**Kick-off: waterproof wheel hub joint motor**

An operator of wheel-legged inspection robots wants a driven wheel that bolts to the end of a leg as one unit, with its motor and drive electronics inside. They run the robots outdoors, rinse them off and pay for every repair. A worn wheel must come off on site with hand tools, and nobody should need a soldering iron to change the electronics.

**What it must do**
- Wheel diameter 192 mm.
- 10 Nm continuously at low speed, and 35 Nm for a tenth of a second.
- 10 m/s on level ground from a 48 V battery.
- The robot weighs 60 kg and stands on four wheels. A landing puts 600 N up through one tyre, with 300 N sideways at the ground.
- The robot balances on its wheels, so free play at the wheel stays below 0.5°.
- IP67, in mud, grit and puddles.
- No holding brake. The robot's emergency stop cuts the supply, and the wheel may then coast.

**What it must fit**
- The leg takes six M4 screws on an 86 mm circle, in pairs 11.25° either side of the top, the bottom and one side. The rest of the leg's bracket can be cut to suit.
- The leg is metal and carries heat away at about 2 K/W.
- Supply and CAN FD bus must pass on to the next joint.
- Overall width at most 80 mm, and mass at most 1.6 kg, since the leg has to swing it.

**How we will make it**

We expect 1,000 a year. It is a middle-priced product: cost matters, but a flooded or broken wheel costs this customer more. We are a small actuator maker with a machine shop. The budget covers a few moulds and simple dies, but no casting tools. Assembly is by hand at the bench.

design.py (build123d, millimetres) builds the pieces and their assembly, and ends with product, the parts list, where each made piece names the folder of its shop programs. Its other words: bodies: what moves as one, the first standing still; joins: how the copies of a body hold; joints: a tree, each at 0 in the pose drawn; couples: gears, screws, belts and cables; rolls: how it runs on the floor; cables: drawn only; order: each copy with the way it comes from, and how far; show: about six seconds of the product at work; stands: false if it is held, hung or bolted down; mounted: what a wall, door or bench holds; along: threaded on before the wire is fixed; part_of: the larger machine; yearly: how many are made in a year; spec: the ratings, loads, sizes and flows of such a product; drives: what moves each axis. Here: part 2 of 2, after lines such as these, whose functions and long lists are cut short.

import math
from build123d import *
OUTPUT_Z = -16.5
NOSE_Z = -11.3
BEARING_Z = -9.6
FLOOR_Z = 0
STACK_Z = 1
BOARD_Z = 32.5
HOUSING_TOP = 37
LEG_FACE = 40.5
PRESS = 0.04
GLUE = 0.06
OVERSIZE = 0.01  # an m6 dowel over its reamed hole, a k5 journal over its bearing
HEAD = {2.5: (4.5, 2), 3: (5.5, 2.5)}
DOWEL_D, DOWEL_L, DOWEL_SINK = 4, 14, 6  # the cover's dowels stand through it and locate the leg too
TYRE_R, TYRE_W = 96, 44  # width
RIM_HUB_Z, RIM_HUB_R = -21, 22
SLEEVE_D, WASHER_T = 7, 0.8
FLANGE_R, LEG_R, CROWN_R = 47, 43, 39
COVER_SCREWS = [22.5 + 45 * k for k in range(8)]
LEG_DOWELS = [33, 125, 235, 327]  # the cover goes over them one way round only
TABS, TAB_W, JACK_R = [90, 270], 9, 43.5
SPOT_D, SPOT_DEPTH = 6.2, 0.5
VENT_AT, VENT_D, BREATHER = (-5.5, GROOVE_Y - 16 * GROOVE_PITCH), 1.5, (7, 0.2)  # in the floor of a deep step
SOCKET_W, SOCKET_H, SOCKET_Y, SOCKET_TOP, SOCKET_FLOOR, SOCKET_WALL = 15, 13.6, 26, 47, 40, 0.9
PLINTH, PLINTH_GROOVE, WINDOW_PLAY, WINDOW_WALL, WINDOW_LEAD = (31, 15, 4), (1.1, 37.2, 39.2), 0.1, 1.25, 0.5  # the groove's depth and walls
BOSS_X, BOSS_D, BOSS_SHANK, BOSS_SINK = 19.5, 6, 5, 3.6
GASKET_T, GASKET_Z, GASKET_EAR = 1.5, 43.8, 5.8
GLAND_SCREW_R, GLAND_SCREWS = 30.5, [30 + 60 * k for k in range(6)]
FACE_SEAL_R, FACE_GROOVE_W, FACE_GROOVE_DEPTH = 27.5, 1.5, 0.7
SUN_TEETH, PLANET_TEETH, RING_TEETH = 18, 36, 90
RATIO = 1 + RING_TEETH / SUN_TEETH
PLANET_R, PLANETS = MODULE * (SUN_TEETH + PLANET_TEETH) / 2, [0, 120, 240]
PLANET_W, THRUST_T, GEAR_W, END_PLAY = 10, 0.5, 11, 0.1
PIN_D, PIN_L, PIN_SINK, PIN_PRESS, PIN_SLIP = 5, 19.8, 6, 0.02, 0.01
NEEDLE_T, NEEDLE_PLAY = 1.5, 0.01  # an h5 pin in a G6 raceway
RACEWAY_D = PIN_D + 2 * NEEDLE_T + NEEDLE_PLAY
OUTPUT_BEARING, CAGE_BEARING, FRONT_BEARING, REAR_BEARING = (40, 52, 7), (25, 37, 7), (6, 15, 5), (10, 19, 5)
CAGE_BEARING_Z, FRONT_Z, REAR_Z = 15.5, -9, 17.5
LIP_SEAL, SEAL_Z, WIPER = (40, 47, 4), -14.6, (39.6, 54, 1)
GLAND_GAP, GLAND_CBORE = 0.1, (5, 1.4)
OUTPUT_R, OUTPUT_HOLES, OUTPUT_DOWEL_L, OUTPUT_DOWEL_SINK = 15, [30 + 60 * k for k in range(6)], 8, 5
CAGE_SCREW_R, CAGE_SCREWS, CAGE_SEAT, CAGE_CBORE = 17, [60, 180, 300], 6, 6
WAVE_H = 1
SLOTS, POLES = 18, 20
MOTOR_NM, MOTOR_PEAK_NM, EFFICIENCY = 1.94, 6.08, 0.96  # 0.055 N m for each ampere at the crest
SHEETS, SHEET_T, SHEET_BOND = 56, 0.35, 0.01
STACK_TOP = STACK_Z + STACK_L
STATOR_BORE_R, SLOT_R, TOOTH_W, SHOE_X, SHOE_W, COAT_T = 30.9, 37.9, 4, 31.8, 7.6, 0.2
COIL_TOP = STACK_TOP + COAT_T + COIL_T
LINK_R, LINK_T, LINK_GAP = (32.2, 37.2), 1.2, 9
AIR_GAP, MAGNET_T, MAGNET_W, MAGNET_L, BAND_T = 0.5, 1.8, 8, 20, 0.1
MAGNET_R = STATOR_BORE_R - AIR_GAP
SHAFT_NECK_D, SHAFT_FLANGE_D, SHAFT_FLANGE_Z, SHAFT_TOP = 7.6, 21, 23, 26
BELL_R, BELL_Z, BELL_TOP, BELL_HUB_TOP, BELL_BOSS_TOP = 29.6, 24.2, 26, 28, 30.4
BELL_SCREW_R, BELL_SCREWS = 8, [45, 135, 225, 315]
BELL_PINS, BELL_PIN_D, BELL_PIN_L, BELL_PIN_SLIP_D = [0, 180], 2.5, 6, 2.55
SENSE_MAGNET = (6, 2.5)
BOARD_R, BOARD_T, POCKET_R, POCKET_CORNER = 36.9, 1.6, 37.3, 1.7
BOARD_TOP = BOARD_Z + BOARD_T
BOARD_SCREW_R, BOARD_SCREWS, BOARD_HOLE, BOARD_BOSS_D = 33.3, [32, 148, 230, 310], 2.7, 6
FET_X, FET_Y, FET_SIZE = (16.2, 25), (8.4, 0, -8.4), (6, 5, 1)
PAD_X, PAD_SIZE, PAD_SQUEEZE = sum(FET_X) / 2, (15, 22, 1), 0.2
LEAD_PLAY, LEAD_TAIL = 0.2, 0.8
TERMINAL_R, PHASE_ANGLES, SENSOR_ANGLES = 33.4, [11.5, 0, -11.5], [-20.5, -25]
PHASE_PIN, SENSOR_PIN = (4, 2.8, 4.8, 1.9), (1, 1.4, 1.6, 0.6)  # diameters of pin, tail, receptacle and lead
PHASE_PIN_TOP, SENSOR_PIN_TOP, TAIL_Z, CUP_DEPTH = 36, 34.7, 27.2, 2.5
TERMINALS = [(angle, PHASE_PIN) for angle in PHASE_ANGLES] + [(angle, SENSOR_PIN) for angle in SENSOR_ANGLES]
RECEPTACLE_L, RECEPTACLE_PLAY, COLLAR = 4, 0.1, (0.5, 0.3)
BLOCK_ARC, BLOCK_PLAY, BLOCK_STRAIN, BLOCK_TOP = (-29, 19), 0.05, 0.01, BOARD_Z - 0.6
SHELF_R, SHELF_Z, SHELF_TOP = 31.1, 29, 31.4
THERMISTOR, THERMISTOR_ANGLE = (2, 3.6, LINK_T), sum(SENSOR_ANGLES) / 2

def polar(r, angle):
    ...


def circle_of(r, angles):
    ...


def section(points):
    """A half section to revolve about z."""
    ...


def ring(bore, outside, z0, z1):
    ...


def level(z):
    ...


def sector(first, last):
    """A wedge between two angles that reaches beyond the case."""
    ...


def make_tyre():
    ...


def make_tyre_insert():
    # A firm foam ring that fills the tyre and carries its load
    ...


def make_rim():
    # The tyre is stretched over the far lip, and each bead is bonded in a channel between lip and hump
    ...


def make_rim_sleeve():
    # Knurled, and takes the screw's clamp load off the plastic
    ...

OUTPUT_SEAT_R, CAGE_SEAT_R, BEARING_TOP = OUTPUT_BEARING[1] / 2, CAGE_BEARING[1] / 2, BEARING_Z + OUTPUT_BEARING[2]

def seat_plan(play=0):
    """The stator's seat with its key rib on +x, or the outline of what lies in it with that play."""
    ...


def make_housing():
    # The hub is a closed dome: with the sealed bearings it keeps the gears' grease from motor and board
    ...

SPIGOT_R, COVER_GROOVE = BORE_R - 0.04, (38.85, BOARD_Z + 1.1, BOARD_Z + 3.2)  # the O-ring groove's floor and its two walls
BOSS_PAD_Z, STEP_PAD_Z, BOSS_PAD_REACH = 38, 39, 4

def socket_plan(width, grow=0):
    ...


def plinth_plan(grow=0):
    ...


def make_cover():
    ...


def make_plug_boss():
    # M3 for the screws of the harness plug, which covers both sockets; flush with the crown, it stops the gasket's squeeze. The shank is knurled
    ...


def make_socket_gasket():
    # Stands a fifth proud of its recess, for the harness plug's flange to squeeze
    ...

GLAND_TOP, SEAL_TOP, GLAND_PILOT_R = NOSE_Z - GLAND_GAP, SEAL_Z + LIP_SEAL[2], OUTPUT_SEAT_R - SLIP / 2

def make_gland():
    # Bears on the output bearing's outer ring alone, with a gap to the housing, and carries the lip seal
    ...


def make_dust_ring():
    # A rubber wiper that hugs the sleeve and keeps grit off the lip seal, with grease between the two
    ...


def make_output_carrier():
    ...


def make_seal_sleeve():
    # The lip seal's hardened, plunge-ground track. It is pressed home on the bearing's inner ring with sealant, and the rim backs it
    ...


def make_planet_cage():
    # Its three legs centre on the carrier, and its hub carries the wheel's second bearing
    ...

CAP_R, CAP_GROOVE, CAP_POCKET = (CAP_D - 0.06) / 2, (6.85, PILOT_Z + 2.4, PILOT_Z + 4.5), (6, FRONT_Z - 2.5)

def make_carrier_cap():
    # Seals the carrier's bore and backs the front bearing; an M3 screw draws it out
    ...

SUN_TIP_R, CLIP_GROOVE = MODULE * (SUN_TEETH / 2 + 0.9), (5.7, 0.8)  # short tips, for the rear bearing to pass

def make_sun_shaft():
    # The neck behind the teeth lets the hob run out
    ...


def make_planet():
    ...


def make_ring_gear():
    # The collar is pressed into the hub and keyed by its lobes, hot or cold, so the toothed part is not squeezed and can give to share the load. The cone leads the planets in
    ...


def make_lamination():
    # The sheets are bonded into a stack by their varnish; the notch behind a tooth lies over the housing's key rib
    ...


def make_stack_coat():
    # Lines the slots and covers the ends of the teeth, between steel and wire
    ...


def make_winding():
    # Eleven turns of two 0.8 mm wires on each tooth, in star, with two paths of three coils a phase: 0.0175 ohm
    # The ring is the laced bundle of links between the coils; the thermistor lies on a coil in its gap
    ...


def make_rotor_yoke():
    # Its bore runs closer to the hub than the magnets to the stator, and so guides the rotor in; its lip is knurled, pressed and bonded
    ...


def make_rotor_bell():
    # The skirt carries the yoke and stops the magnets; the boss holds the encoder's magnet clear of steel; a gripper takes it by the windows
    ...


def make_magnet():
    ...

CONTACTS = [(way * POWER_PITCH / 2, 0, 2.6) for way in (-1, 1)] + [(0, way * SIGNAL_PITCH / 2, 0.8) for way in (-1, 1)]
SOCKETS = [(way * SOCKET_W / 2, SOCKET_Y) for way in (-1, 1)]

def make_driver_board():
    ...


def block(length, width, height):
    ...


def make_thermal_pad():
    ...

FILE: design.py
def make_socket():
    # Both sockets on one plinth, whose O-ring seals in the cover's window, so that the board comes out with four screws
    depth, groove_z, groove_top = PLINTH_GROOVE
    with BuildPart() as socket:
        for z0, z1, grow in ((BOARD_TOP, groove_z, 0), (groove_z, groove_top, -depth), (groove_top, GASKET_Z, 0)):
            extrude(level(z0 - BOARD_TOP) * plinth_plan(grow), amount=z1 - z0, dir=(0, 0, 1))
        for z, grow, mode in ((GASKET_Z, 0, Mode.ADD), (SOCKET_FLOOR, -SOCKET_WALL, Mode.SUBTRACT)):
            with BuildSketch(level(z - BOARD_TOP)):
                with GridLocations(SOCKET_W, 0, 2, 1):
                    add(socket_plan(SOCKET_W, grow))
            extrude(amount=SOCKET_TOP - z, dir=(0, 0, 1), mode=mode)
        for u, v, d in CONTACTS:
            with Locations([(x + u, v) for x, _ in SOCKETS]):
                Hole(d / 2)
    return socket.part


def make_socket_o_ring(cord):
    # Stretched into the plinth's groove
    path = plinth_plan(cord / 2 - PLINTH_GROOVE[0]).wire()
    with BuildPart() as o_ring:
        with BuildSketch(Plane(path @ 0, z_dir=path % 0)):
            Circle(cord / 2)
        sweep(path=path)
    return o_ring.part


def make_contact(d):
    # Moulded into the socket; its tail is soldered in the board
    top, tail = SOCKET_TOP - BOARD_TOP - 1.5, -BOARD_T - LEAD_TAIL
    with BuildPart() as contact:
        revolve(section([(0, tail), (d / 2, tail, "C0.2"), (d / 2, top, f"R{d / 3}"), (0, top)]), Axis.Z)
    return contact.part


def block_plan(inner_r):
    with BuildSketch() as plan:
        add(seat_plan(BLOCK_PLAY))
        Circle(inner_r, mode=Mode.SUBTRACT)
        add(sector(*BLOCK_ARC), mode=Mode.INTERSECT)
    return plan.sketch


def make_terminal_block():
    # Bonded on the stack and wired at the bench. In the case the key rib clocks it, the cover's spigot traps it, and the rotor passes inside it
    with BuildPart() as terminal:
        extrude(level(SHELF_TOP) * block_plan(SHELF_R), amount=SHELF_TOP - STACK_TOP, dir=(0, 0, -1), taper=0.6)
        revolve(section([(0, STACK_TOP), (SLOT_R + 0.1, STACK_TOP), (SLOT_R, SHELF_Z, "R0.5"), (0, SHELF_Z)]), Axis.Z, mode=Mode.SUBTRACT)
        extrude(level(SHELF_TOP) * block_plan(SLOT_R), amount=BLOCK_TOP - SHELF_TOP, dir=(0, 0, 1))
        for angle, (_, tail, _, _) in TERMINALS:
            with Locations((*polar(TERMINAL_R, angle), SHELF_TOP)):
                Hole(tail * (1 - BLOCK_STRAIN) / 2, SHELF_TOP - SHELF_Z)
    return terminal.part


def make_terminal_pin(sizes, top):
    # Its tail ends in a solder cup under the block's shelf; the barbs are left plain
    pin, tail, _, lead = sizes
    collar, cup = (max(pin, tail) + COLLAR[0]) / 2, (lead + GLUE) / 2
    return turned([(0, TAIL_Z + CUP_DEPTH), (cup, TAIL_Z + CUP_DEPTH), (cup, TAIL_Z), (tail / 2, TAIL_Z, "C0.2"), (tail / 2, SHELF_TOP), (collar, SHELF_TOP),
                   (collar, SHELF_TOP + COLLAR[1]), (pin / 2, SHELF_TOP + COLLAR[1]), (pin / 2, top, f"C{0.2 + pin / 10}"), (0, top)])


def make_receptacle(sizes):
    # Its spring fingers are a plain bore that grips the pin
    pin, _, body, _ = sizes
    bore, collar = (pin - PRESS) / 2, (body + COLLAR[0]) / 2
    return turned([(bore, -COLLAR[1], "C0.25"), (collar, -COLLAR[1]), (collar, 0), (body / 2, 0), (body / 2, RECEPTACLE_L), (bore, RECEPTACLE_L)])


def make_lead_bedding():
    # Covers the soldered joints and props the shelf on the winding
    with BuildPart() as bedding:
        with BuildSketch(level(COIL_TOP + LINK_T)):
            Circle(LINK_R[1])
            Circle(SHELF_R + 0.2, mode=Mode.SUBTRACT)
            add(sector(*BLOCK_ARC), mode=Mode.INTERSECT)
        extrude(amount=SHELF_Z - COIL_TOP - LINK_T, dir=(0, 0, 1))
        for angle, (_, tail, _, lead) in TERMINALS:
            with Locations((*polar(TERMINAL_R, angle), SHELF_Z)):
                CounterBoreHole((lead + GLUE) / 2, (tail + GLUE) / 2, SHELF_Z - TAIL_Z)
    return bedding.part


# ---------------------------------------------------------------- standard parts

def turned(points):
    with BuildPart() as part:
        revolve(section(points), Axis.Z)
    return part.part


def tube(bore, outside, length):
    return turned([(bore / 2, 0), (outside / 2, 0), (outside / 2, length), (bore / 2, length)])


def make_screw(d, length, head, key, height):
    with BuildPart() as screw:
        revolve(section([(0, -length), (d / 2, -length, f"C{d * 0.12}"), (d / 2, 0), *head, (0, height)]), Axis.Z)
        with BuildSketch(level(height)):
            RegularPolygon(key / 2, 6, major_radius=False)
        extrude(amount=-0.55 * (height or d), mode=Mode.SUBTRACT)
    return screw.part


def make_cap_screw(d, length):
    across, key = HEAD[d]
    return make_screw(d, length, [(across / 2, 0), (across / 2, d, f"C{d / 10}")], key, d)


def make_button_screw(d, length, across, height, key):
    return make_screw(d, length, [(across / 2, 0), (across / 2, 0.2 * height), (0.41 * across, 0.7 * height, f"R{0.7 * d}"), (0.65 * key, height)], key, height)


def make_dowel(d, length):
    return turned([(0, 0), (d / 2, 0, f"C{d / 10}"), (d / 2, length, f"C{d / 10}"), (0, length)])


def make_bearing(size, inner_d, gap):
    # Two plain rings, without their balls and the rubber seals on both sides
    bore, outside, width = size
    inner = turned([(bore / 2, 0), (inner_d / 2, 0), (inner_d / 2, width), (bore / 2, width)])
    outer = turned([(inner_d / 2 + gap, 0), (outside / 2, 0, "C0.3"), (outside / 2, width, "C0.3"), (inner_d / 2 + gap, width)])
    return inner, outer


def make_o_ring(bore, cord):
    with BuildPart() as o_ring:
        Torus((bore + cord) / 2, cord / 2)
    return o_ring.part


def make_lip_seal():
    # The main lip faces the water, whose pressure closes it, and the second the grease; its rubber outside is drawn into the gland
    shaft, outside, width = LIP_SEAL[0] / 2, LIP_SEAL[1] / 2 + 0.1, LIP_SEAL[2]
    return turned([(shaft + 0.4, 0), (outside, 0, "C0.3"), (outside, width), (outside - 1, width), (outside - 1, 1), (shaft + 1.2, 1),
                   (shaft + 1, width - 0.6), (shaft + 0.3, width - 0.6), (shaft - 0.2, width - 1.4), (shaft + 0.5, 1.2), (shaft - 0.15, 0.25)])


def make_circlip():
    with BuildPart() as clip:
        with BuildSketch():
            with Locations((0, -0.25)):
                Circle(3.95)
            with Locations((0, 3.3)):
                RectangleRounded(4.4, 1.8, 0.8)
            Circle(CLIP_GROOVE[0] / 2, mode=Mode.SUBTRACT)
            with Locations((0, 4)):
                Rectangle(0.6, 4, mode=Mode.SUBTRACT)
        extrude(amount=0.7)
    return clip.part


def make_wave_washer():
    """Three waves, drawn 0.15 into each face that they press on."""
    rise, strip, stations = WAVE_H + 0.1, 0.2, 24
    with BuildPart() as washer:
        for k in range(stations):
            ends = []
            for angle in (360 * k / stations, 360 * (k + 1) / stations):
                z = (WAVE_H - strip + rise * math.cos(math.radians(3 * angle))) / 2
                ends.append(ring(15.4, REAR_BEARING[1] - 0.4, z, z + strip).rotate(Axis.Z, angle).face())
            loft(ends, ruled=True)
    return washer.part


# ---------------------------------------------------------------- the assembly

AXLE = Pos(0, 0, TYRE_R) * Rot(90, 0, 0)
FLIP = Rot(180, 0, 0)


def at(x=0, y=0, z=0):
    return AXLE * Pos(x, y, z)


def round_of(r, angles, z):
    return [at(x, y, z) for x, y in circle_of(r, angles)]


if __name__ == "__main__":
    output_inner, output_outer = make_bearing(OUTPUT_BEARING, 43.8, 0.2)
    cage_inner, cage_outer = make_bearing(CAGE_BEARING, 28.8, 0.2)
    front_inner, front_outer = make_bearing(FRONT_BEARING, 8.9, 0.2)
    rear_inner, rear_outer = make_bearing(REAR_BEARING, 12.9, 0.2)
    lamination, magnet, planet = make_lamination(), make_magnet(), make_planet()
    sleeve, boss, transistor = make_rim_sleeve(), make_plug_boss(), block(*FET_SIZE)
    power_contact, signal_contact = make_contact(CONTACTS[0][2]), make_contact(CONTACTS[2][2])
    phase_pin, sensor_pin = make_terminal_pin(PHASE_PIN, PHASE_PIN_TOP), make_terminal_pin(SENSOR_PIN, SENSOR_PIN_TOP)
    phase_receptacle, sensor_receptacle = make_receptacle(PHASE_PIN), make_receptacle(SENSOR_PIN)
    cover_dowel, output_dowel = make_dowel(DOWEL_D + OVERSIZE, DOWEL_L), make_dowel(DOWEL_D + OVERSIZE, OUTPUT_DOWEL_L)
    pin, bell_pin = make_dowel(PIN_D, PIN_L), make_dowel(BELL_PIN_D + OVERSIZE, BELL_PIN_L)
    needles, thrust, washer = tube(RACEWAY_D - 2 * NEEDLE_T, RACEWAY_D, PLANET_W - 0.2), tube(PIN_D + 0.1, 10, THRUST_T), tube(4.3, 9, WASHER_T)
    cover_screw, cage_screw = make_cap_screw(3, 8), make_cap_screw(3, 12)
    board_screw, bell_screw = make_cap_screw(2.5, 6), make_cap_screw(2.5, 5)
    wheel_screw, gland_screw = make_button_screw(4, 12, 7.6, 2.2, 2.5), make_button_screw(2.5, 6, 4.7, 1.4, 1.5)
    jacking_screw = turned([(0, -6), (1.5, -6, "C0.36"), (1.5, 0), (0.8, 0), (0.8, -1.6), (0, -1.6)])
    assembly = Compound(children=[
        at() * make_housing(),  # Housing-1
        at() * make_cover(),  # Cover-1
        at() * make_gland(),  # Gland-1
        at(z=SEAL_Z - WIPER[2]) * make_dust_ring(),  # Dust ring-1
        at(z=SEAL_TOP) * FLIP * make_lip_seal(),  # Lip seal-1
        at(z=NOSE_Z + FACE_GROOVE_DEPTH - 0.5) * make_o_ring(54, 1),  # Gland O-ring-1
        at(z=sum(COVER_GROOVE[1:]) / 2) * make_o_ring(77.5, 1.5),  # Cover O-ring-1
        at(*VENT_AT, STEP_PAD_Z) * FLIP * Cylinder(BREATHER[0] / 2, BREATHER[1], align=(Align.CENTER, Align.CENTER, Align.MIN)),  # Breather-1
        *[p * FLIP * gland_screw for p in round_of(GLAND_SCREW_R, GLAND_SCREWS, SEAL_Z + GLAND_CBORE[1])],  # Gland screw
        *[p * cover_screw for p in round_of(LEG_R, COVER_SCREWS, LEG_FACE - SPOT_DEPTH)],  # Cover screw
        *[p * cover_dowel for p in round_of(LEG_R, LEG_DOWELS, HOUSING_TOP - DOWEL_SINK)],  # Cover dowel
        *[p * FLIP * jacking_screw for p in round_of(JACK_R, TABS, HOUSING_TOP - 6.1)],  # Jacking screw
        at() * make_ring_gear(),  # Ring gear-1
        at(z=BEARING_Z) * output_outer,  # Output bearing outer ring-1
        at(z=CAGE_BEARING_Z) * cage_outer,  # Cage bearing outer ring-1
        *[at(z=STACK_Z + k * (SHEET_T + SHEET_BOND)) * lamination for k in range(SHEETS)],  # Stator lamination
        at() * make_stack_coat(),  # Stack coat-1
        at() * make_winding(),  # Stator winding-1
        at(z=COIL_TOP) * Rot(0, 0, THERMISTOR_ANGLE) * Pos(TERMINAL_R, 0) * block(*THERMISTOR),  # Thermistor-1
        at(z=BOARD_Z) * make_driver_board(),  # Driver board-1
        *[p * FLIP * board_screw for p in round_of(BOARD_SCREW_R, BOARD_SCREWS, BOARD_Z)],  # Board screw
        *[at(x, y, BOARD_TOP) * transistor for y in FET_Y for x in FET_X],  # Transistor
        at(PAD_X, 0, BOARD_TOP + FET_SIZE[2]) * make_thermal_pad(),  # Thermal pad-1
        at(z=BOARD_Z) * FLIP * block(4.4, 5, 1.1),  # Encoder chip-1
        at() * make_lead_bedding(),  # Lead bedding-1
        at() * make_terminal_block(),  # Terminal block-1
        *[p * phase_pin for p in round_of(TERMINAL_R, PHASE_ANGLES, 0)],  # Phase pin
        *[p * sensor_pin for p in round_of(TERMINAL_R, SENSOR_ANGLES, 0)],  # Sensor pin
        *[p * phase_receptacle for p in round_of(TERMINAL_R, PHASE_ANGLES, BOARD_Z)],  # Phase receptacle
        *[p * sensor_receptacle for p in round_of(TERMINAL_R, SENSOR_ANGLES, BOARD_Z)],  # Sensor receptacle
        at(0, SOCKET_Y, BOARD_TOP) * make_socket(),  # Socket-1
        *[at(x + u, y + v, BOARD_TOP) * power_contact for x, y in SOCKETS for u, v, _ in CONTACTS[:2]],  # Power contact
        *[at(x + u, y + v, BOARD_TOP) * signal_contact for x, y in SOCKETS for u, v, _ in CONTACTS[2:]],  # Signal contact
        at(0, SOCKET_Y, sum(PLINTH_GROOVE[1:]) / 2) * make_socket_o_ring(1.5),  # Socket O-ring-1
        at(0, SOCKET_Y, GASKET_Z) * make_socket_gasket(),  # Socket gasket-1
        *[at(way * BOSS_X, SOCKET_Y, GASKET_Z) * boss for way in (-1, 1)],  # Plug boss
        at() * make_output_carrier(),  # Output carrier-1
        at() * make_seal_sleeve(),  # Seal sleeve-1
        at() * make_planet_cage(),  # Planet cage-1
        at() * make_carrier_cap(),  # Carrier cap-1
        at(z=sum(CAP_GROOVE[1:]) / 2) * make_o_ring(13.5, 1.5),  # Cap O-ring-1
        at(z=BEARING_Z) * output_inner,  # Output bearing inner ring-1
        at(z=CAGE_BEARING_Z) * cage_inner,  # Cage bearing inner ring-1
        at(z=FRONT_Z) * front_outer,  # Front bearing outer ring-1
        at(z=REAR_Z) * rear_outer,  # Rear bearing outer ring-1
        at(z=REAR_Z - WAVE_H) * make_wave_washer(),  # Wave washer-1
        *[p * pin for p in round_of(PLANET_R, PLANETS, FLOOR_Z - PIN_SINK)],  # Planet pin
        *[p * thrust for z in (FLOOR_Z, THRUST_T + PLANET_W + END_PLAY) for p in round_of(PLANET_R, PLANETS, z)],  # Thrust washer
        *[p * cage_screw for p in round_of(CAGE_SCREW_R, CAGE_SCREWS, CAGE_SEAT)],  # Cage screw
        *[p * output_dowel for p in round_of(OUTPUT_R, PLANETS, OUTPUT_Z + OUTPUT_DOWEL_SINK - OUTPUT_DOWEL_L)],  # Output dowel
        *[p * Rot(0, 0, 180 / PLANET_TEETH) * planet for p in round_of(PLANET_R, PLANETS, THRUST_T + END_PLAY / 2)],  # Planet
        *[p * needles for p in round_of(PLANET_R, PLANETS, THRUST_T + END_PLAY / 2 + 0.1)],  # Needle cage
        at() * make_sun_shaft(),  # Sun shaft-1
        at() * make_rotor_bell(),  # Rotor bell-1
        at() * make_rotor_yoke(),  # Rotor yoke-1
        *[at(z=STACK_Z) * Rot(0, 0, 360 * k / POLES) * magnet for k in range(POLES)],  # Rotor magnet
        at(z=STACK_Z) * tube(2 * MAGNET_R, 2 * (MAGNET_R + BAND_T), MAGNET_L),  # Magnet band-1
        *[p * bell_screw for p in round_of(BELL_SCREW_R, BELL_SCREWS, BELL_HUB_TOP)],  # Bell screw
        *[p * bell_pin for p in round_of(BELL_SCREW_R, BELL_PINS, SHAFT_FLANGE_Z)],  # Bell pin
        at(z=BELL_BOSS_TOP - SENSE_MAGNET[1]) * make_dowel(*SENSE_MAGNET),  # Encoder magnet-1
        at(z=FRONT_Z) * front_inner,  # Front bearing inner ring-1
        at(z=REAR_Z) * rear_inner,  # Rear bearing inner ring-1
        at(z=FRONT_Z - 0.75) * make_circlip(),  # Circlip-1
        at() * make_rim(),  # Rim-1
        at() * make_tyre(),  # Tyre-1
        at() * make_tyre_insert(),  # Tyre insert-1
        *[p * sleeve for p in round_of(OUTPUT_R, OUTPUT_HOLES, RIM_HUB_Z)],  # Rim sleeve
        *[p * washer for p in round_of(OUTPUT_R, OUTPUT_HOLES, RIM_HUB_Z - WASHER_T)],  # Wheel washer
        *[p * FLIP * wheel_screw for p in round_of(OUTPUT_R, OUTPUT_HOLES, RIM_HUB_Z - WASHER_T)],  # Wheel screw
    ])


# ---------------------------------------------------------------- the product

COVER_SIDE, OUTPUT_SIDE, AXIS = [0, -1, 0], [0, 1, 0], [0, 1, 0]


def world(x, y, z):
    return [x, -z, TYRE_R + y]


def copies(name, count, first=1):
    return [f"{name}-{k}" for k in range(first, first + count)]


def made(folder, material, finish, **more):
    return {"folder": folder, "material": material, "finish": finish, **more}


def bought(name, material, finish, grams, **more):
    return {"bought": name, "material": material, "finish": finish, "grams": grams, **more}


def put(names, side=None, travel=70, **more):
    step = {"put": [names] if isinstance(names, str) else names, **more}
    return step | ({"from": side, "travel": travel} if side else {})


def group(name, steps, side, travel=70):
    return [{"group": name, "steps": steps}, put("@" + name, side, travel)]


def lead(angle, sizes, finish):
    """A sleeved end of the winding or the thermistor, straight up into its pin's solder cup."""
    x, y = polar(TERMINAL_R, angle)
    return {"d": sizes[3], "finish": finish, "through": [["frame", world(x, y, z), COVER_SIDE] for z in (COIL_TOP + LINK_T, TAIL_Z + CUP_DEPTH)]}


def rings(bearing):
    return [f"{bearing} bearing {side} ring-1" for side in ("inner", "outer")]


SOCKET_UNIT = "sealed twin 2+2 board socket, 100 V, 30 A power and 2 A signal contacts"
OUTPUT_UNIT = "deep groove ball bearing 6808-2RS C4, 40 x 52 x 7"  # C4, since its aluminium journal grows by 0.04 when hot
LAMINATIONS, MAGNETS = copies("Stator lamination", SHEETS), copies("Rotor magnet", POLES)
ON_BOARD = [*copies("Transistor", 6), "Encoder chip-1", *copies("Phase receptacle", 3), *copies("Sensor receptacle", 2)]
TERMINAL_PINS = copies("Phase pin", 3) + copies("Sensor pin", 2)
SOCKET_PARTS = ["Socket-1", *copies("Power contact", 4), *copies("Signal contact", 4)]

product = {
    "name": "Waterproof wheel hub joint motor, 192 mm, 6:1",
    "yearly": 1000,
    "pieces": {
        "Housing": made("housing", "aluminium 6061-T6", "aluminium"),
        "Cover": made("cover", "aluminium 6061-T6", "aluminium"),
        "Gland": made("gland", "aluminium 6061-T6", "aluminium"),
        "Dust ring": made("dust_ring", "rubber NBR", "black rubber"),
        "Plug boss": made("plug_boss", "stainless steel 303", "stainless steel"),
        "Socket gasket": made("socket_gasket", "silicone", "#b9bdc0 rubber"),
        "Thermal pad": made("thermal_pad", "silicone", "#7d9cc0 rubber"),
        "Driver board": made("driver_board", "FR4", "green plastic"),
        "Terminal block": made("terminal_block", "PBT-GF30", "black plastic"),
        "Stator lamination": made("lamination", "electrical steel M270-35A", "steel"),
        "Ring gear": made("ring_gear", "alloy steel 42CrMo4", "steel"),
        "Planet": made("planet", "case-hardening steel 16MnCr5", "steel"),
        "Sun shaft": made("sun_shaft", "case-hardening steel 16MnCr5", "steel"),
        "Output carrier": made("output_carrier", "aluminium 7075-T6", "aluminium"),
        "Seal sleeve": made("seal_sleeve", "stainless steel 420", "stainless steel"),
        "Planet cage": made("planet_cage", "aluminium 7075-T6", "aluminium"),
        "Carrier cap": made("carrier_cap", "aluminium 6061-T6", "aluminium"),
        "Rotor bell": made("rotor_bell", "aluminium 6061-T6", "aluminium"),
        "Rotor yoke": made("rotor_yoke", "mild steel S235", "zinc steel"),
        "Rim": made("rim", "PA6-GF30", "#c3bdb0 plastic"),
        "Rim sleeve": made("rim_sleeve", "stainless steel 303", "stainless steel"),
        "Tyre": made("tyre", "rubber NR", "black rubber"),
        "Tyre insert": made("tyre_insert", "foam", "grey foam"),
        "Stator winding": bought("enamelled copper winding wire 2 x 0.8 mm, 200 C, 72 V 25 A", "copper", "copper", 112),
        "Stack coat": bought("insulating epoxy powder resin, 180 C", "resin", "green plastic", 2.6),
        "Rotor magnet": bought("NdFeB N45SH arc magnet 20 x 8 x 1.8", "NdFeB", "nickel", 2.1),
        "Magnet band": bought("resin-bonded glass banding tape 20 x 0.1, 180 C", "glass", "#d8d2b0 plastic", 0.7),
        "Encoder magnet": bought("NdFeB diametric magnet 6 x 2.5", "NdFeB", "nickel", 0.5),
        "Thermistor": bought("NTC thermistor 10k, 200 C", "glass", "black plastic", 0.02),
        "Transistor": bought("MOSFET BSC035N10NS5, 100 V 100 A", "plastic", "black plastic", 0.1),
        "Encoder chip": bought("magnetic encoder chip AS5047D, 14 bit", "plastic", "black plastic", 0.1),
        "Phase pin": bought("gold-plated 4 mm terminal pin with barbed tail and solder cup, 60 A, 120 A for 10 s", "brass", "gold", 0.65),
        "Sensor pin": bought("gold-plated 1 mm terminal pin with barbed tail and solder cup, 3 A", "brass", "gold", 0.08),
        "Phase receptacle": bought("solder-mount receptacle for 4 mm pins, 60 A, 120 A for 10 s", "brass", "gold", 0.22),
        "Sensor receptacle": bought("solder-mount receptacle for 1 mm pins, 3 A", "brass", "gold", 0.05),
        "Lead bedding": bought("non-slump epoxy resin, 180 C", "resin", "grey plastic", 0.7),
        "Socket": bought(SOCKET_UNIT, "PA6", "black plastic", 4),
        "Power contact": bought(SOCKET_UNIT, "brass", "gold", 0.5),
        "Signal contact": bought(SOCKET_UNIT, "brass", "gold", 0.05),
        "Breather": bought("adhesive vent patch 7 mm, membrane on polyester, IP67", "PET", "white plastic", 0.02),
        "Output bearing inner ring": bought(OUTPUT_UNIT, "bearing steel", "steel", 13),
        "Output bearing outer ring": bought(OUTPUT_UNIT, "bearing steel", "steel", 20),
        "Cage bearing inner ring": {"bought": "BEARING 6805"},
        "Cage bearing outer ring": {"bought": "BEARING 6805"},
        "Front bearing inner ring": {"bought": "BEARING 696"},
        "Front bearing outer ring": {"bought": "BEARING 696"},
        "Rear bearing inner ring": {"bought": "BEARING 6800"},
        "Rear bearing outer ring": {"bought": "BEARING 6800"},
        "Needle cage": bought("needle roller bearing cage K5x8x10", "bearing steel", "steel", 0.9),
        "Thrust washer": bought("hardened shim washer DIN 988 5 x 10 x 0.5", "spring steel", "steel", 0.2),
        "Bell pin": {"bought": "ISO2338 2.5x6"},
        "Planet pin": bought("hardened ground bearing roller NRB 5 x 19.8, h5", "bearing steel", "steel", 3),
        "Wave washer": bought("wave spring washer for a 19 mm bore, free height 1.6", "spring steel", "blackened steel", 0.15, flexible=True),
        "Circlip": bought("circlip DIN 471 6 x 0.7", "spring steel", "blackened steel", 0.1, flexible=True),
        "Lip seal": bought("FKM double-lip shaft seal 40 x 47 x 4", "rubber FKM", "brown rubber", 4),
        "Gland O-ring": {"bought": "ORING 54x1"},
        "Socket O-ring": bought("nitrile O-ring of 1.5 cord, size 24 x 1.5, laid oblong", "rubber NBR", "black rubber", 0.18),
        "Cover O-ring": {"bought": "ORING 77.5x1.5"},
        "Cap O-ring": {"bought": "ORING 13.5x1.5"},
        "Cover dowel": {"bought": "ISO2338 4x14", "finish": "stainless steel"},
        "Output dowel": {"bought": "ISO2338 4x8", "finish": "stainless steel"},
        "Cover screw": {"bought": "ISO4762 M3x8", "finish": "stainless steel"},
        "Jacking screw": {"bought": "ISO4026 M3x6", "finish": "#6e1414 paint"},
        "Gland screw": {"bought": "ISO7380 M2.5x6", "finish": "stainless steel"},
        "Board screw": {"bought": "ISO4762 M2.5x6"},
        "Bell screw": {"bought": "ISO4762 M2.5x5"},
        "Cage screw": {"bought": "ISO4762 M3x12"},
        "Wheel screw": {"bought": "ISO7380 M4x12", "finish": "stainless steel"},
        "Wheel washer": {"bought": "ISO7089 M4", "finish": "stainless steel"},
    },
    "bodies": {
        "frame": ["Housing-1"],
        "wheel": ["Output carrier-1", "Seal sleeve-1", "Planet cage-1", "Carrier cap-1", "Cap O-ring-1", "Output bearing inner ring-1", "Cage bearing inner ring-1",
                  "Front bearing outer ring-1", "Rear bearing outer ring-1", "Wave washer-1", *copies("Planet pin", 3), *copies("Thrust washer", 6),
                  *copies("Cage screw", 3), *copies("Output dowel", 3), "Rim-1", "Tyre-1", "Tyre insert-1", *copies("Rim sleeve", 6),
                  *copies("Wheel washer", 6), *copies("Wheel screw", 6)],
        "rotor": ["Sun shaft-1", "Rotor bell-1", "Rotor yoke-1", *MAGNETS, "Magnet band-1", *copies("Bell screw", 4), *copies("Bell pin", 2), "Encoder magnet-1",
                  "Front bearing inner ring-1", "Rear bearing inner ring-1", "Circlip-1"],
        **{f"planet {k}": [f"Planet-{k}", f"Needle cage-{k}"] for k in (1, 2, 3)},
    },
    # Every machine screw is set with medium threadlocker, and the cover's and the bell's dowels with retaining compound
    "joins": [
        ["Ring gear-1", "Housing-1", "press"],
        *[[sheet, "Housing-1", "glue"] for sheet in LAMINATIONS],
        ["Stack coat-1", LAMINATIONS[-1], "glue"],  # fused to all the sheets
        ["Stator winding-1", "Stack coat-1", "glue"],  # varnished
        ["Thermistor-1", "Stator winding-1", "glue"],
        ["Lip seal-1", "Gland-1", "press"],
        ["Dust ring-1", "Gland-1", "glue"],
        *[[name, "Housing-1", "press"] for name in copies("Cover dowel", 4)],
        *[[name, "Cover-1", "press"] for name in copies("Plug boss", 2)],
        ["Socket gasket-1", "Cover-1", "glue"],
        *[[name, "Cover-1", "glue"] for name in ("Thermal pad-1", "Breather-1")],  # by their adhesive face
        *[[name, "Driver board-1", "solder"] for name in ON_BOARD + SOCKET_PARTS],
        ["Lead bedding-1", "Stator winding-1", "glue"],
        ["Terminal block-1", LAMINATIONS[-1], "glue"],
        *[[name, "Terminal block-1", "press"] for name in TERMINAL_PINS],
        *[[name, "Output carrier-1", "press"] for name in [*copies("Planet pin", 3), *copies("Output dowel", 3), "Seal sleeve-1"]],
        ["Cage bearing inner ring-1", "Planet cage-1", "press"],
        *[[name, "Rim-1", "press"] for name in copies("Rim sleeve", 6)],
        ["Tyre-1", "Rim-1", "glue"],
        ["Rotor yoke-1", "Rotor bell-1", "press"],
        ["Rotor yoke-1", "Rotor bell-1", "glue"],  # 180 C epoxy fills the knurl, and is cured at 130 C, with the bell at its widest, before the magnets go on
        *[[name, "Sun shaft-1", "press"] for name in copies("Bell pin", 2)],
        *[[name, "Rotor yoke-1", "glue"] for name in MAGNETS],
        ["Magnet band-1", MAGNETS[0], "glue"],  # cured on all the magnets
        ["Encoder magnet-1", "Rotor bell-1", "glue"],
        ["Rear bearing inner ring-1", "Sun shaft-1", "press"],
        ["Circlip-1", "Sun shaft-1", "snap"],
    ],
    "joints": [
        {"name": "wheel", "type": "hinge", "on": "frame", "moves": "wheel", "at": world(0, 0, (BEARING_Z + BEARING_TOP) / 2), "axis": AXIS},
        {"name": "rotor", "type": "hinge", "on": "wheel", "moves": "rotor", "at": world(0, 0, GEAR_W / 2), "axis": AXIS},
        *[{"name": f"planet {k + 1}", "type": "hinge", "on": "wheel", "moves": f"planet {k + 1}", "at": world(x, y, GEAR_W / 2), "axis": AXIS}
          for k, (x, y) in enumerate(circle_of(PLANET_R, PLANETS))],
    ],
    # Ratios are against the carrier: the rotor makes five turns in it, six in the housing, for one of the wheel
    "couples": [
        *[{"follows": f"planet {k}", "drive": "wheel", "ratio": -RING_TEETH / PLANET_TEETH, "between": [f"Planet-{k}", "Ring gear-1"]} for k in (1, 2, 3)],
        {"follows": "rotor", "drive": "planet 1", "ratio": -PLANET_TEETH / SUN_TEETH, "between": ["Sun shaft-1", "Planet-1"]},
    ],
    # At top speed the winding makes 45 V between its lines, so 48 V reaches it. The peak lasts 100 ms
    # Rated torque takes 12 A/mm2 and 33 W cold; on a leg that takes heat at 2 K/W the winding settles near 100 C
    "drives": [{"joint": "wheel", "by": ["Stator winding-1", "Rotor magnet-1"], "rated": round(MOTOR_NM * RATIO * EFFICIENCY, 1),
                "peak": round(MOTOR_PEAK_NM * RATIO * EFFICIENCY), "speed": 1100 * 360 / 60, "brake": False}],

    # Supply: 24 to 72 V from the host through either socket, up to 29 A at rated torque and top speed on 48 V; the host fuses and precharges it, and its stop circuit cuts it.
    # At 80 V the controller's comparator switches the bridge off, and a clamp on the board takes the winding's energy below 95 V.
    # 12 V, 0.3 A from the step-down converter feeds the gate driver; 3.3 V, 0.15 A feeds controller, encoder and CAN FD transceiver.
    # Motor: three half bridges, 25 A rms and 111 A at the crest for 100 ms, through three 4 mm pins and 2 mm2 leads.
    # Winding thermistor: an analogue input, through two 1 mm pins and leads. Encoder: SPI, on the board. No brake, no fan.
    "cables": [
        *[lead(angle, PHASE_PIN, f"{colour} plastic") for angle, colour in zip(PHASE_ANGLES, ("red", "yellow", "blue"))],
        *[lead(angle, SENSOR_PIN, "white plastic") for angle in SENSOR_ANGLES],
    ],
    "order": [
        put("Housing-1"),
        put("Ring gear-1", OUTPUT_SIDE, 30),
        # The gear stage is built in the open, with its sun in both bearings, and goes in greased for life
        *group("gear stage", [
            put("Output carrier-1"),
            put(copies("Planet pin", 3), COVER_SIDE, 20),
            put(copies("Output dowel", 3), OUTPUT_SIDE, 20),
            put(rings("Output"), OUTPUT_SIDE, 25),
            put("Seal sleeve-1", OUTPUT_SIDE, 20),
            put(copies("Thrust washer", 3), COVER_SIDE, 25),
            put(copies("Needle cage", 3), COVER_SIDE, 25),
            put(copies("Planet", 3), COVER_SIDE, 25),
            put(copies("Thrust washer", 3, 4), COVER_SIDE, 15),
            put("Planet cage-1", COVER_SIDE, 25),
            put(copies("Cage screw", 3), COVER_SIDE, 35),
            put(rings("Cage"), COVER_SIDE, 15),
            put("Wave washer-1", COVER_SIDE, 15),
            *group("sun", [put("Sun shaft-1"), put(copies("Bell pin", 2), COVER_SIDE, 15), put(rings("Rear"), OUTPUT_SIDE, 40)], COVER_SIDE, 40),
            put(rings("Front"), OUTPUT_SIDE, 25),
            put("Circlip-1", OUTPUT_SIDE, 20),
            *group("cap", [put("Carrier cap-1"), put("Cap O-ring-1", COVER_SIDE, 15)], OUTPUT_SIDE, 20),
        ], OUTPUT_SIDE, 50),
        put("Gland O-ring-1", OUTPUT_SIDE, 20),
        put("Gland-1", OUTPUT_SIDE, 20),
        put(copies("Gland screw", 6), OUTPUT_SIDE, 20),
        put("Lip seal-1", OUTPUT_SIDE, 20),
        put("Dust ring-1", OUTPUT_SIDE, 20),
        # The stator is wound, soldered to its pins and tested at the bench, and goes in as one piece with no loose lead
        *group("stator", [
            put(LAMINATIONS[0]),
            *[put(sheet, COVER_SIDE, 10) for sheet in LAMINATIONS[1:]],
            put("Stack coat-1", in_place="poured"),
            put("Stator winding-1", in_place="wound"),
            put("Thermistor-1", COVER_SIDE, 15),
            *group("terminals", [put("Terminal block-1"), put(TERMINAL_PINS, COVER_SIDE, 15)], COVER_SIDE, 20),
            put("Lead bedding-1", in_place="poured"),
        ], COVER_SIDE, 55),
        *group("rotor", [put("Rotor bell-1"), put("Rotor yoke-1", OUTPUT_SIDE, 20), put(MAGNETS, OUTPUT_SIDE, 25),
                         put("Magnet band-1", in_place="wound"), put("Encoder magnet-1", COVER_SIDE, 20)], COVER_SIDE, 45),
        put(copies("Bell screw", 4), COVER_SIDE, 25),
        put(copies("Cover dowel", 4), COVER_SIDE, 20),
        put(copies("Jacking screw", 2), OUTPUT_SIDE),
        *group("cover", [
            put("Cover-1"),
            put(copies("Plug boss", 2), COVER_SIDE, 20),
            put(["Thermal pad-1", "Breather-1"], OUTPUT_SIDE, 20),
            *group("board", [put("Driver board-1"), put(ON_BOARD[:6], COVER_SIDE, 15), put(ON_BOARD[6:], OUTPUT_SIDE, 15),
                             put(SOCKET_PARTS, COVER_SIDE, 20), put("Socket O-ring-1", COVER_SIDE, 20)], OUTPUT_SIDE, 30),
            put(copies("Board screw", 4), OUTPUT_SIDE, 20),
            put("Socket gasket-1", COVER_SIDE, 15),
            put("Cover O-ring-1", OUTPUT_SIDE, 20),
        ], COVER_SIDE, 30),
        put(copies("Cover screw", 8), COVER_SIDE, 20),
        # Rim, tyre and insert are one spare part, changed by six screws
        *group("wheel", [
            put("Rim-1"),
            put(copies("Rim sleeve", 6), OUTPUT_SIDE, 15),
            *group("tyre", [put("Tyre-1"), put("Tyre insert-1", OUTPUT_SIDE, 60)], OUTPUT_SIDE, 60),
        ], OUTPUT_SIDE),
        put(copies("Wheel washer", 6), OUTPUT_SIDE, 15),
        put(copies("Wheel screw", 6), OUTPUT_SIDE, 25),
    ],
    "rolls": {"along": [1, 0, 0], "wheels": [["wheel", "Tyre-1"]], "driven_by": "wheel"},
    "show": [{"move": {"wheel": 360}, "seconds": 3}, {"move": {"wheel": 0}, "seconds": 3}],
    "stands": False,
    "mounted": ["Housing-1"],
    "part_of": "wheel-legged robot",
    # The wheel load is an estimate: a quarter of a 60 kg robot that lands at 4 g, and half of that sideways
    "spec": {"grams": 1238, "size": [2 * TYRE_R, None, 2 * TYRE_R], "volts": 48, "ip": 67,
             "loads": [{"on": "Tyre-1", "newtons": 600, "way": [0, 0, 1], "at": world(0, -TYRE_R, 0)},
                       {"on": "Tyre-1", "newtons": 300, "way": AXIS, "at": world(0, -TYRE_R, 0)}, {"joint": "wheel", "newton_metres": 35}],
             "mates": [["Housing-1", f"PCD {2 * LEG_R}"]]},
}
